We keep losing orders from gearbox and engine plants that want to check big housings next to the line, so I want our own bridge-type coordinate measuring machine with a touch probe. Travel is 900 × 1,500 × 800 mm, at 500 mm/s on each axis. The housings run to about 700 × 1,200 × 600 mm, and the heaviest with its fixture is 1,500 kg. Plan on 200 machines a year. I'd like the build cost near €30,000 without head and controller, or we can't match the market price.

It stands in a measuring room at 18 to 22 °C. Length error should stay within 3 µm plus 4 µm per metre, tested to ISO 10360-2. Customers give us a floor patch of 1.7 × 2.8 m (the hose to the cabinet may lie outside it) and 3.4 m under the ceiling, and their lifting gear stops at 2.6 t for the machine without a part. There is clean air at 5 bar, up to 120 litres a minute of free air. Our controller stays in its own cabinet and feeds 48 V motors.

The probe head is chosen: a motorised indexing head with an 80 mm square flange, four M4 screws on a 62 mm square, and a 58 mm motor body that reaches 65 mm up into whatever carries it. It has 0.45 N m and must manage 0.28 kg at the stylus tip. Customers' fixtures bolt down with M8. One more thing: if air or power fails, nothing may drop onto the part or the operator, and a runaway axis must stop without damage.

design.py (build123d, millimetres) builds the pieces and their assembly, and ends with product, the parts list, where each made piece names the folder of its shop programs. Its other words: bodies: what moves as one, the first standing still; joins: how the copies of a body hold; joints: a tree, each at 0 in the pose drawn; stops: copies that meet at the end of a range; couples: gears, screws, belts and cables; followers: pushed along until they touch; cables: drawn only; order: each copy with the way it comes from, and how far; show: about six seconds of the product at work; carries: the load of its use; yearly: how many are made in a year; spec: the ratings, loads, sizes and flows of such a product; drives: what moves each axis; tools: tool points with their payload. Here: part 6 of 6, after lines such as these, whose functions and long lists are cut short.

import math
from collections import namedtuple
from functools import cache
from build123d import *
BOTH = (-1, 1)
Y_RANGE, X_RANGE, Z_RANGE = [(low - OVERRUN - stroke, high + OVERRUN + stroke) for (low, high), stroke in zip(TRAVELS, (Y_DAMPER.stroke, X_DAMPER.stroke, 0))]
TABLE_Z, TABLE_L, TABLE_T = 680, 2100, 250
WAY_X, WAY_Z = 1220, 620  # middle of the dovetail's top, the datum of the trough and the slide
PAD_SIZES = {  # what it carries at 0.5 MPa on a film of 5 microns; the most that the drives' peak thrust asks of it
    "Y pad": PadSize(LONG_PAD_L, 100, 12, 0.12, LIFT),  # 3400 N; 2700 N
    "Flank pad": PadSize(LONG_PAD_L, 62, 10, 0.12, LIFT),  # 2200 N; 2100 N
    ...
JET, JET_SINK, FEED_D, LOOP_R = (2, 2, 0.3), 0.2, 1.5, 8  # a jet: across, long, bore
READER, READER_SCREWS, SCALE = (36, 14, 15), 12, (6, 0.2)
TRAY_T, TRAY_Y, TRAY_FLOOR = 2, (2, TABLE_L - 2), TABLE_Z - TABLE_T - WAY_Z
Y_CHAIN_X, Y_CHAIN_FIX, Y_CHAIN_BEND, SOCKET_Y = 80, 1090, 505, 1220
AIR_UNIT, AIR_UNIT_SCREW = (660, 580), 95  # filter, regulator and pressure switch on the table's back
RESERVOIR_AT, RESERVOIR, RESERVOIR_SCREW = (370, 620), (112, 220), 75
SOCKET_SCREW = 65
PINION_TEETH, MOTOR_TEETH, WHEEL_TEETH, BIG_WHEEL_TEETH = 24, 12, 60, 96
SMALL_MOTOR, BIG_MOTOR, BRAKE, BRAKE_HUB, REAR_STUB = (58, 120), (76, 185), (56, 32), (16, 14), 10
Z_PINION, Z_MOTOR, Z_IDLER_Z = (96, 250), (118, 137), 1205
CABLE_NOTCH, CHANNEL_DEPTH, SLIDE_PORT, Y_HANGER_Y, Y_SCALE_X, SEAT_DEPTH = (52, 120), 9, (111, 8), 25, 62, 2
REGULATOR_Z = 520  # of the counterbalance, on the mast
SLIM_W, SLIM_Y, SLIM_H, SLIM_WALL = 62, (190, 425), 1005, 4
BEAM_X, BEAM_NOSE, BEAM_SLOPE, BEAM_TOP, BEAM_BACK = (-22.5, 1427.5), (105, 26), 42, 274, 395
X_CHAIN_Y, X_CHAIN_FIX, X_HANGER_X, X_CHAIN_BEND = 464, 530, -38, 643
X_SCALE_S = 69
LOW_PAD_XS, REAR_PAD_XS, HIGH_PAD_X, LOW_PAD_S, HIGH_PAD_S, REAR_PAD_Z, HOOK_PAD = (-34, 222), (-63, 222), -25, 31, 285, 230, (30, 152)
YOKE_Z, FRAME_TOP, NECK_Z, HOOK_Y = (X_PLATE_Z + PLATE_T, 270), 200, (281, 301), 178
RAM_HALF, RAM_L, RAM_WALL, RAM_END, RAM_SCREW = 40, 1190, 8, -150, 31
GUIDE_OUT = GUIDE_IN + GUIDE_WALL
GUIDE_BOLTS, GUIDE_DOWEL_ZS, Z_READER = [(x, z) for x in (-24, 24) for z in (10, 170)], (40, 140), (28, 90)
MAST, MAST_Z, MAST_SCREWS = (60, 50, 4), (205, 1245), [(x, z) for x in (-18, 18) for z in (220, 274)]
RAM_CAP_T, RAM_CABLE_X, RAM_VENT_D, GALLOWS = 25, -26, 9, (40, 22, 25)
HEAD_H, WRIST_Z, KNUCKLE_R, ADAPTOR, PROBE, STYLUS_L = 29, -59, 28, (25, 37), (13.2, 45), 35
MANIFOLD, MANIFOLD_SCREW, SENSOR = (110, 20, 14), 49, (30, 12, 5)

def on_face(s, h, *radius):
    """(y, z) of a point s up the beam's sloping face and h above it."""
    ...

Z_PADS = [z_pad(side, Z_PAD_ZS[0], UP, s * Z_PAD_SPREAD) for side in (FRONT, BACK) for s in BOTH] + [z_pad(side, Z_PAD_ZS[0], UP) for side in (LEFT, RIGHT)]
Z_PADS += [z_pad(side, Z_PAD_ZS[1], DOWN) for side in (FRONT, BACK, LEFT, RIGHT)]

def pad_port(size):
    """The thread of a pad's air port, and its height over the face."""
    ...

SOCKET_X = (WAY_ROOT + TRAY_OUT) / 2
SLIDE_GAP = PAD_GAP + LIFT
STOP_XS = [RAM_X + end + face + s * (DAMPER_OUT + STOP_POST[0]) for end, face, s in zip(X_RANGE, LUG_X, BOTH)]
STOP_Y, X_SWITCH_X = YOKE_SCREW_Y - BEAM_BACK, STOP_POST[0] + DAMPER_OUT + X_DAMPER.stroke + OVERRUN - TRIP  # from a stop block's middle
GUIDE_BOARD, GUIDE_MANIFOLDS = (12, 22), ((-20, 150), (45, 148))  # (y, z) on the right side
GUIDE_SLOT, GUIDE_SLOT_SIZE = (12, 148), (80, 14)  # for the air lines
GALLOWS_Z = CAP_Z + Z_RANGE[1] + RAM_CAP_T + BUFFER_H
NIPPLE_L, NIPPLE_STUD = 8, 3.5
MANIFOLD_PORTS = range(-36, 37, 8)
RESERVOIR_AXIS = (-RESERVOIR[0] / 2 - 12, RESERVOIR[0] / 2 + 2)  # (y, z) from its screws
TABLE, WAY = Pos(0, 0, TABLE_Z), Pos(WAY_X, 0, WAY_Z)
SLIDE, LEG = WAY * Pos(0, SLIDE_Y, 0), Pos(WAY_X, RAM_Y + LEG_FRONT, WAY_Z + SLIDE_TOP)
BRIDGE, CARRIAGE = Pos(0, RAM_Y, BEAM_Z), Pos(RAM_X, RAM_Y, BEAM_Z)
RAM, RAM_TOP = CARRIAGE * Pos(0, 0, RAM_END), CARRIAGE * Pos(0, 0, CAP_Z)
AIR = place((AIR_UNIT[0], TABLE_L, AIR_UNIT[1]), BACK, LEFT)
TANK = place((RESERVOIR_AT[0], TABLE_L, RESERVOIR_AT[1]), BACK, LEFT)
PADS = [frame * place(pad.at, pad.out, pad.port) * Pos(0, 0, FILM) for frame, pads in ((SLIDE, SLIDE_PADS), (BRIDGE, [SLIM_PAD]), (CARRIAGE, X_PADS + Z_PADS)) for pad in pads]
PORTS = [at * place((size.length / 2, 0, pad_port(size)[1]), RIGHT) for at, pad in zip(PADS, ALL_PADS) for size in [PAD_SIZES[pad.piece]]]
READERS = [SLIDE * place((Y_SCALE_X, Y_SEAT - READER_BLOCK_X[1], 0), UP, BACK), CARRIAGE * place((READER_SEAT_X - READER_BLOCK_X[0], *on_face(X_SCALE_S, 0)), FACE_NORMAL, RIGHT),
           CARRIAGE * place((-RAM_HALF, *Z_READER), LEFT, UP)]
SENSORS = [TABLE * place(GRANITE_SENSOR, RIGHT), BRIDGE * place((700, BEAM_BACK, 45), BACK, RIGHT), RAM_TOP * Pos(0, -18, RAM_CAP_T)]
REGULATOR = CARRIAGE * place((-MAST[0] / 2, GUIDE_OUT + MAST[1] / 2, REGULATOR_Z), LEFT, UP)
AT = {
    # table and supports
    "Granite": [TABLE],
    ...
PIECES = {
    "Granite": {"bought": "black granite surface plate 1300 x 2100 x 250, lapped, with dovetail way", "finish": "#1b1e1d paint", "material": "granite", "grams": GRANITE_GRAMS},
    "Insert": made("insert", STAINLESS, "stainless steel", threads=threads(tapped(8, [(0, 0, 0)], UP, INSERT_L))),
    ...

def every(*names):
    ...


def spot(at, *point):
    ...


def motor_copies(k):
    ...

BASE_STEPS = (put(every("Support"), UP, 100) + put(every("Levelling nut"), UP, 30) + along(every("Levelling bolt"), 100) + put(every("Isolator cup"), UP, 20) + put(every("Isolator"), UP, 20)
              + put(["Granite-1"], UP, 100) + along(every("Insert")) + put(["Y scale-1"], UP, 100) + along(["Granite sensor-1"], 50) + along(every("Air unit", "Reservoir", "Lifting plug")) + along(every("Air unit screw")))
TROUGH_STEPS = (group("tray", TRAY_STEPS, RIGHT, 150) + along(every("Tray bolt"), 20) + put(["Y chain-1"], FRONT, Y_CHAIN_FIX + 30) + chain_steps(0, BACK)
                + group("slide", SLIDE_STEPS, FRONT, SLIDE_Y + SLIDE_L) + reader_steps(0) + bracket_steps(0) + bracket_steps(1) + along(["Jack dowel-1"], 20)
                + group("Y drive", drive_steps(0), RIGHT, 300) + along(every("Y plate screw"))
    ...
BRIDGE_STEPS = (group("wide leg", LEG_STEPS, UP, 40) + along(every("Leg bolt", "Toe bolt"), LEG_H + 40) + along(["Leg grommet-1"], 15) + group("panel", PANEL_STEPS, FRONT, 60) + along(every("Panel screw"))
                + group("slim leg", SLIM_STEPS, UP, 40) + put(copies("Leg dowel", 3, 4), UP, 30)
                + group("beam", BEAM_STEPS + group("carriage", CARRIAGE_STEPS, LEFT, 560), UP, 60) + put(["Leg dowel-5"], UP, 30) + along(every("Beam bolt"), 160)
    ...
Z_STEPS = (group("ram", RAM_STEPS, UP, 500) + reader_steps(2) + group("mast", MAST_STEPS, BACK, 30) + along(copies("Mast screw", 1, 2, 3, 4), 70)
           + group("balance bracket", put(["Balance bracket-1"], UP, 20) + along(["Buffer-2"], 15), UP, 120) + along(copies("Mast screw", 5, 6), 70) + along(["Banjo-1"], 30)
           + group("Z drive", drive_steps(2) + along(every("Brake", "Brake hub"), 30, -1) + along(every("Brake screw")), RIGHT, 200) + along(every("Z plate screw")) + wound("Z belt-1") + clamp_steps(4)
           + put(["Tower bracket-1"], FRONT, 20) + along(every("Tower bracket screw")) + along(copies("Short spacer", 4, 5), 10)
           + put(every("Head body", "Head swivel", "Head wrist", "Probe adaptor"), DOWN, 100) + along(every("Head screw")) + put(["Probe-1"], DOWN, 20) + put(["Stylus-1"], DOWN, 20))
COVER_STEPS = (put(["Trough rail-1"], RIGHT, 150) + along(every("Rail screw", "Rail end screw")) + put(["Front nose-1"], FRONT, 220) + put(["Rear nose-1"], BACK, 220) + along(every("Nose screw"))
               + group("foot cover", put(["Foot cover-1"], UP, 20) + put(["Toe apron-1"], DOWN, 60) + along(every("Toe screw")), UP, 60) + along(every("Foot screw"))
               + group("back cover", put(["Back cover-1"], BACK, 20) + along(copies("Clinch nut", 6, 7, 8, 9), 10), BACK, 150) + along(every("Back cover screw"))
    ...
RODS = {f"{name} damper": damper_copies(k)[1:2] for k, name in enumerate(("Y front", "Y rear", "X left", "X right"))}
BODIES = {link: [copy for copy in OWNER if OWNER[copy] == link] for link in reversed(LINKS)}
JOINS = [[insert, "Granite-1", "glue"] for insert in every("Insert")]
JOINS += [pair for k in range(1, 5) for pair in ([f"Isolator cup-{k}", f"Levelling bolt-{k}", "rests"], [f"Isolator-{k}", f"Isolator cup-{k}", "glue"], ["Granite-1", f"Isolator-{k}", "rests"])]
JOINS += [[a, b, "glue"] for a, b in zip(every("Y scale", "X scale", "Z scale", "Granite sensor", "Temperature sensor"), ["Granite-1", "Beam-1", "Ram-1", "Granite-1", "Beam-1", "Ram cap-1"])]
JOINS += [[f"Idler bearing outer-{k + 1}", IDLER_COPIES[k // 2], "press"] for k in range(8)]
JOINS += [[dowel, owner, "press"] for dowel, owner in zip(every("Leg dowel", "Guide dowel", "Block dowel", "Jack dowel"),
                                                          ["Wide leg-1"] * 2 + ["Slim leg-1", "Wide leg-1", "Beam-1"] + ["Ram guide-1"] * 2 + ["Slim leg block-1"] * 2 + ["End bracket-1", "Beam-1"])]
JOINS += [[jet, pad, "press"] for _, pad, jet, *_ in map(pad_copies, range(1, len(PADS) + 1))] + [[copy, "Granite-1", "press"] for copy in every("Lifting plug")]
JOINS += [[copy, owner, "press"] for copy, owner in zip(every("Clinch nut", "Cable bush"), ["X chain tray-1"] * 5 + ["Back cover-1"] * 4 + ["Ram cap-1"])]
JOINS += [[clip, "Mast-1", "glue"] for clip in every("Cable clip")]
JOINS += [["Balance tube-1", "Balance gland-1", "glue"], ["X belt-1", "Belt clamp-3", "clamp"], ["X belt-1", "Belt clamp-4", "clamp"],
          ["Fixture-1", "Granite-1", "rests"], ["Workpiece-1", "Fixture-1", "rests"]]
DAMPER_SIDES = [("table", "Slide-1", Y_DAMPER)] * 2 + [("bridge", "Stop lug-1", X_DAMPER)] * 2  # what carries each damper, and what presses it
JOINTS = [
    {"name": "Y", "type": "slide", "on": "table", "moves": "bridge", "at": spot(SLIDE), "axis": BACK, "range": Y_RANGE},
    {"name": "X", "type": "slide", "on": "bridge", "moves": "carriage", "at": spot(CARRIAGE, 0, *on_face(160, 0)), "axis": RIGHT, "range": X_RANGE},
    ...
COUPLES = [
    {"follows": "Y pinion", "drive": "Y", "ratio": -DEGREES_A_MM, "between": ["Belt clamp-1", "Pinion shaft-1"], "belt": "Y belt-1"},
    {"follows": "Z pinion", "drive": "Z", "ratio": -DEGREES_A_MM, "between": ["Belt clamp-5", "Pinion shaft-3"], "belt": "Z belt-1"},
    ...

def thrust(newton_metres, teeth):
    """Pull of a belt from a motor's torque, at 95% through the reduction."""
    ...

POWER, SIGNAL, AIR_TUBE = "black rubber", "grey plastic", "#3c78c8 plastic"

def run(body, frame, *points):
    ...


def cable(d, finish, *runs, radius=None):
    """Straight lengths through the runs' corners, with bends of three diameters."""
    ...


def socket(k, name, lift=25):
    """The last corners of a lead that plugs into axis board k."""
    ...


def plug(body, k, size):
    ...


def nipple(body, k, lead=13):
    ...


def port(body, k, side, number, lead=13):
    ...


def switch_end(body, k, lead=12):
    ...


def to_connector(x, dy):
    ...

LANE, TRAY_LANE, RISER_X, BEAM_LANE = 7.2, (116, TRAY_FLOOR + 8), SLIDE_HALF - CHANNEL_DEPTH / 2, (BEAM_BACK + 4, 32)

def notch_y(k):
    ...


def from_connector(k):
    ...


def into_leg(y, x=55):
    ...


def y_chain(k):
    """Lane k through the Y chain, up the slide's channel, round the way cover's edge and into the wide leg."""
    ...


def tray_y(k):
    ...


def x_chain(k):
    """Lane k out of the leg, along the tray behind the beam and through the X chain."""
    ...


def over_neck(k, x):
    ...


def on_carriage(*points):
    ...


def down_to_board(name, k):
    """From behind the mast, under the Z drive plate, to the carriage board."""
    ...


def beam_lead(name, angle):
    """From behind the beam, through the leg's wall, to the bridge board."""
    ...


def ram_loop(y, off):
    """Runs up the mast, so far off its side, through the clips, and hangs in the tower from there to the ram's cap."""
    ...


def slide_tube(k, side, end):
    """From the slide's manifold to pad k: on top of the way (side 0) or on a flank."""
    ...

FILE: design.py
TUBE_H = pad_port(PAD_SIZES["Z pad"])[1] + 1  # of a tube over its way


def ram_tube(k, number, *corners):
    """From the carriage's first manifold, through the slot and round the ram to pad k."""
    start, h = port("carriage", 1, -1, number, 17), RAM_HALF + TUBE_H
    z, end = GUIDE_MANIFOLDS[0][1] + MANIFOLD_PORTS[number], Z_PADS[k - 15].at
    ring = [(h, GUIDE_SLOT[0], z), *[(x * h, y * h, z) for x, y in corners]]
    last = [v if abs(v) < RAM_HALF else math.copysign(h, v) for v in end[:2]] + [z + math.copysign(20, end[2] - z)]
    return cable(4, AIR_TUBE, start, on_carriage(*ring, last), nipple("carriage", k)[1:])


def beam_tube(k, number, *points):
    return cable(4, AIR_TUBE, port("carriage", 2, -1, number, 18 if number < 4 else 45), on_carriage(*points), nipple("carriage", k))


NOSE_GAP, WEB_END = (74, 10), on_face(334, 52)  # where lines pass the two edges of the carriage's web
CABLES = [
    cable(50, POWER, run("table", Pos(), (WAY_X + SOCKET_X, SOCKET_Y - SOCKET_SCREW - 35, WAY_Z + TRAY_FLOOR - 38), (1300, 930, 385), (1290, 490, 25), (1400, 300, 25), (1680, 280, 25), (1860, 420, 25), (1910, 1135, 25))),
    cable(10, AIR_TUBE, run("table", AIR, (80, 8, 25), (150, 8, 25), (150, 5 - AIR_UNIT[1], 25), (150, 5 - AIR_UNIT[1], 190))),
    # fixed leads
    cable(7, POWER, plug("table", 0, BIG_MOTOR)[::-1], run("table", WAY, (30, TABLE_L + 30, -115), (90, TABLE_L + 25, -120), (TRAY_LANE[0], TABLE_L - 100, -130), (TRAY_LANE[0], TABLE_L - 250, TRAY_LANE[1])), to_connector(TRAY_LANE[0], 12)),
    cable(3, SIGNAL, switch_end("table", 0, 45), run("table", WAY, (185, 130, -125), (TRAY_LANE[0], 160, -125), (TRAY_LANE[0], 260, TRAY_LANE[1])), to_connector(TRAY_LANE[0], -14)),
    cable(3, SIGNAL, switch_end("table", 1), run("table", WAY, (152, 1915, 10), (185, 1870, -125), (100, 1840, -125), (100, 1750, TRAY_LANE[1])), to_connector(100, 16)),
    cable(3, SIGNAL, run("table", SENSORS[0], (0, 0, 2), (0, 0, 22)), to_connector(66, 12)),

    cable(4, SIGNAL, run("table", AIR, (-80, 18, 25), (-130, 18, 25)), run("table", WAY, (-270, TABLE_L + 25, -158), (75, TABLE_L + 25, -158), (75, TABLE_L - 250, TRAY_LANE[1])), to_connector(75, 16)),
    # through the chains
    cable(8, AIR_TUBE, run("table", AIR, (-80, 0, 25), (-110, 0, 25)), run("table", WAY, (-300, TABLE_L + 25, -168), (58, TABLE_L + 25, -168), (58, Y_CHAIN_FIX + 90, TRAY_LANE[1] + 3)),
          y_chain(0), x_chain(0), over_neck(0, 50), on_carriage((50, 215, 235), (75, 150, 200)), port("carriage", 2, -1, 9, 40)[::-1]),
    cable(6, POWER, from_connector(1), y_chain(1), x_chain(4), on_carriage((X_HANGER_X - 18, X_CHAIN_Y + 30, 93), (0, X_CHAIN_Y + 30, 93)), plug("carriage", 1, SMALL_MOTOR)),
    cable(6, POWER, from_connector(2), y_chain(2), x_chain(2), over_neck(2, -25), on_carriage((-25, 152, NECK_Z[1] + 14)), plug("carriage", 2, SMALL_MOTOR)[1:]),
    cable(7, SIGNAL, from_connector(3), y_chain(3), x_chain(1), over_neck(1, 40), down_to_board("trunk", 0)),
    cable(7, SIGNAL, from_connector(4), y_chain(4), socket(0, "trunk", 60)),
    cable(4.5, SIGNAL, from_connector(5), y_chain(5), x_chain(3), over_neck(3, -40), ram_loop(0, 4), run("ram", RAM_TOP, (RAM_CABLE_X, 0, 60), (RAM_CABLE_X, 0, 65 - RAM_L))),
    # to the bridge board
    cable(3, SIGNAL, run("bridge", READERS[0], (READER[0] / 2, 0, 8), (45, 0, 8), (70, 0, SLIDE_GAP - 3)),
          run("bridge", SLIDE, (Y_SCALE_X, SLIDE_PORT[0] + 2, SLIDE_GAP - 3), (80, SLIDE_PORT[0] + 2, SLIDE_PORT[1] + 4), (RISER_X, SLIDE_PORT[0] + 2, SLIDE_PORT[1] + 2)), into_leg(SLIDE_PORT[0] - 2, 45), socket(0, "head 1", 60)),
    *[cable(3, SIGNAL, switch_end("bridge", 2 + k, 20), run("bridge", BRIDGE, (STOP_XS[k] - s * (X_SWITCH_X + 20), *BEAM_LANE)), beam_lead(f"switch {k + 1}", 120 * k)) for k, s in enumerate(BOTH)],
    cable(3, SIGNAL, run("bridge", SENSORS[1], (SENSOR[0] / 2, 0, 3), (40, 0, 4)), run("bridge", BRIDGE, (800, *BEAM_LANE)), beam_lead("sensor", 240)),
    # to the carriage board
    cable(3, SIGNAL, run("carriage", READERS[1], (-READER[0] / 2, 0, 8)), on_carriage((103, *on_face(X_SCALE_S, 8)), (103, *NOSE_GAP)), socket(1, "head 1", 27)),
    cable(3, SIGNAL, on_carriage((-48, Z_READER[0], Z_READER[1] - READER[0] / 2), (-48, Z_READER[0], 50), (-48, -48, 80), (48, -48, 108), (48, GUIDE_SLOT[0], 108), (100, GUIDE_SLOT[0], 108)), socket(1, "head 2", 24)),
    *[cable(3, SIGNAL, switch_end("carriage", 4 + k, 44 + 6 * k), on_carriage((0, 129 + 6 * k, 235)), down_to_board(f"switch {k + 1}", k + 1)) for k in (0, 1)],
    cable(4, POWER, on_carriage((-55, Z_PINION[0] + Z_MOTOR[0], Z_PINION[1] + Z_MOTOR[1] - BRAKE[0] / 2), (-55, Z_PINION[0] + Z_MOTOR[0], 235)), down_to_board("brake", 3)),
    cable(3, SIGNAL, run("ram", SENSORS[2], (-SENSOR[0] / 2, 0, 3), (-40, 0, 3), (-40, 0, 35)), ram_loop(-20, 8.5)[::-1], on_carriage((-40, 150, 225)), down_to_board("sensor", 4)),
    cable(3, SIGNAL, run("carriage", REGULATOR, (-16, -8, 21), (-190, -8, 21)), on_carriage((-51, 150, 232)), down_to_board("balance", 5)),
    # air
    cable(8, AIR_TUBE, run("table", AIR, (-110, 0, 25), (-110, 0, 90)), run("table", TANK, (-RESERVOIR[1] / 2 - 50, RESERVOIR_AXIS[0], 90), *[(-RESERVOIR[1] / 2 - x, *RESERVOIR_AXIS) for x in (25, 0)])),
    cable(6, AIR_TUBE, run("bridge", SLIDE, (RISER_X, notch_y(0), -35), *[(x, SLIDE_PORT[0] - 1, z) for x, z in ((RISER_X + 1, -15), (RISER_X + 1, SLIDE_PORT[1] - 2), (75, SLIDE_PORT[1] - 1))], (55, 80, 18)),
          port("bridge", 0, 1, 6, 35)[::-1], radius=10),
    *[slide_tube(2 * k + e + 1, side, end) for k, side in enumerate((0, -1, 1)) for e, end in enumerate(BOTH)],
    cable(4, AIR_TUBE, run("bridge", BRIDGE, (500, tray_y(0), -69), (300, 340, -45), (SLIM_W / 2, 340, -45), (SLIM_W / 2, 383, -300)), nipple("bridge", 7, 17)),
    *[cable(4, AIR_TUBE, run("bridge", at, (0, 0, -20), (0, 0, -70)), run("bridge", SLIDE, (55, notch_y(0), 590 - 30 * k))) for k, at in enumerate(AT["Gauge"])],
    cable(6, AIR_TUBE, port("carriage", 2, 1, 9)[:1], port("carriage", 1, -1, 9)[:1]),
    *[ram_tube(k, number, *corners) for number, (k, *corners) in enumerate((
        (20,), (16, (1, -1)), (18, (1, 1)), (15, (1, -1)), (17, (1, 1)), (19, (1, -1), (-1, -1)), (23, (1, -1), (-1, -1)), (21, (1, -1)), (22, (1, 1)), (24,)))],
    *[beam_tube(k, k - 8, (75, *NOSE_GAP), (x, *on_face(LOW_PAD_S, TUBE_H + 1))) for k, x in ((8, 70), (9, 90))],
    *[beam_tube(k, k - 11, (75, 74, 25), (72, 100, -5)) for k in (13, 14)],
    beam_tube(10, 4, (80, 170, 200), (80, *WEB_END), (80, *on_face(334, 8)), (80, *on_face(HIGH_PAD_S, TUBE_H))),
    *[beam_tube(k, k - 6, (x, 170, 205), (x, *WEB_END), (x, BEAM_BACK + 8, 292), (x, BEAM_BACK + 8, REAR_PAD_Z)) for k, x in ((11, 74), (12, 86))],
    cable(4, AIR_TUBE, port("carriage", 2, -1, 8, 45), on_carriage((70, 150, 212), (-45, 150, 212), (-45, GUIDE_OUT + MAST[1] / 2, 330)), run("carriage", REGULATOR, (-16, 0, 15))),
    cable(6, AIR_TUBE, run("carriage", REGULATOR, (16, 0, 15), (GALLOWS_Z + GALLOWS[2] + 6 - REGULATOR_Z, 0, 15)), run("carriage", AT["Banjo"][0], (-35, 0, 6), (-13, 0, 6))),
]

product = {
    "name": "Bridge coordinate measuring machine 900 x 1500 x 800",
    "yearly": 200,
    "pieces": PIECES,
    "bodies": BODIES,
    "joins": JOINS,
    "joints": JOINTS,
    "couples": COUPLES,
    "stops": [{"joint": joint, "at": end, "between": [mover, every("Y damper", "X damper", "Buffer")[2 * k + e]]}
              for k, (joint, ends, mover) in enumerate((("Y", Y_RANGE, "Slide-1"), ("X", X_RANGE, "Stop lug-1"), ("Z", Z_RANGE, "Ram cap-1"))) for e, end in enumerate(ends)],
    "followers": [{"joint": name, "between": [*rod, mover], "toward": -1} for (name, rod), (_, mover, _) in zip(RODS.items(), DAMPER_SIDES)],
    "drives": [  # the amplifiers' current limits set the peaks
        {"joint": "Y", "by": motor_copies(0), "rated": thrust(0.95, BIG_WHEEL_TEETH), "peak": thrust(1.6, BIG_WHEEL_TEETH), "speed": 500},
        {"joint": "X", "by": motor_copies(1), "rated": thrust(0.4, WHEEL_TEETH), "peak": thrust(0.95, WHEEL_TEETH), "speed": 500},
        # Air at 0.37 MPa on the balance piston's 296 mm2 carries the ram's 108 N, so the Z motor only speeds it up; that force isn't listed
        {"joint": "Z", "by": motor_copies(2), "rated": thrust(0.4, WHEEL_TEETH), "peak": thrust(0.95, WHEEL_TEETH), "speed": 500, "brake": True},
        # The head's "brake" is the seat into which it locks itself at every 7.5 degrees
        {"joint": "B", "by": ["Head body-1", "Head swivel-1"], "rated": 0.45, "peak": 0.45, "speed": 26, "brake": True},
        {"joint": "A", "by": ["Head swivel-1", "Head wrist-1"], "rated": 0.45, "peak": 0.45, "speed": 26, "brake": True},
    ],
    "tools": [{"on": "Stylus-1", "at": spot(AT["Stylus"][0], 0, 0, -STYLUS_L), "payload_kg": 0.28}],  # the head is rated by torque: with the probe, this asks its whole 0.45 N m
    "carries": [{"on": ["Granite-1"], "newtons": 14700}],
    "cables": CABLES,
    "order": BASE_STEPS + TROUGH_STEPS + BRIDGE_STEPS + Z_STEPS + COVER_STEPS,
    "show": [
        {"move": {"X": 330, "Y": 587}, "seconds": 1.4},
        {"move": {"Z": -472}, "seconds": 1.2},
        {"move": {"Z": -250}, "seconds": 0.7},
        {"move": {"X": 390, "Y": 55}, "seconds": 1.3},
        {"move": {"Z": -324.5}, "seconds": 0.4},
        {"move": {"Z": -200}, "seconds": 0.5},
        {"move": {"X": 700, "A": 90, "B": -90}, "seconds": 3.5},
        {"move": {"Z": -560}, "seconds": 1.0},
        {"move": {"X": 591.5}, "seconds": 0.5},
        {"move": {"X": 700}, "seconds": 0.5},
    ],
    "spec": {"grams": 2_300_000, "volts": 48, "watts": 570, "size": [1470, 2500, 3020], "mates": [["Insert-1", "M8"]],
             "flows": [{"of": "air", "bar": 5, "in": spot(PORTS[k], 0, 0, NIPPLE_L - 1), "out": spot(PADS[k], 0, 0, 0.5), "bore": JET[2]} for k in (0, 7, 14)]},
}
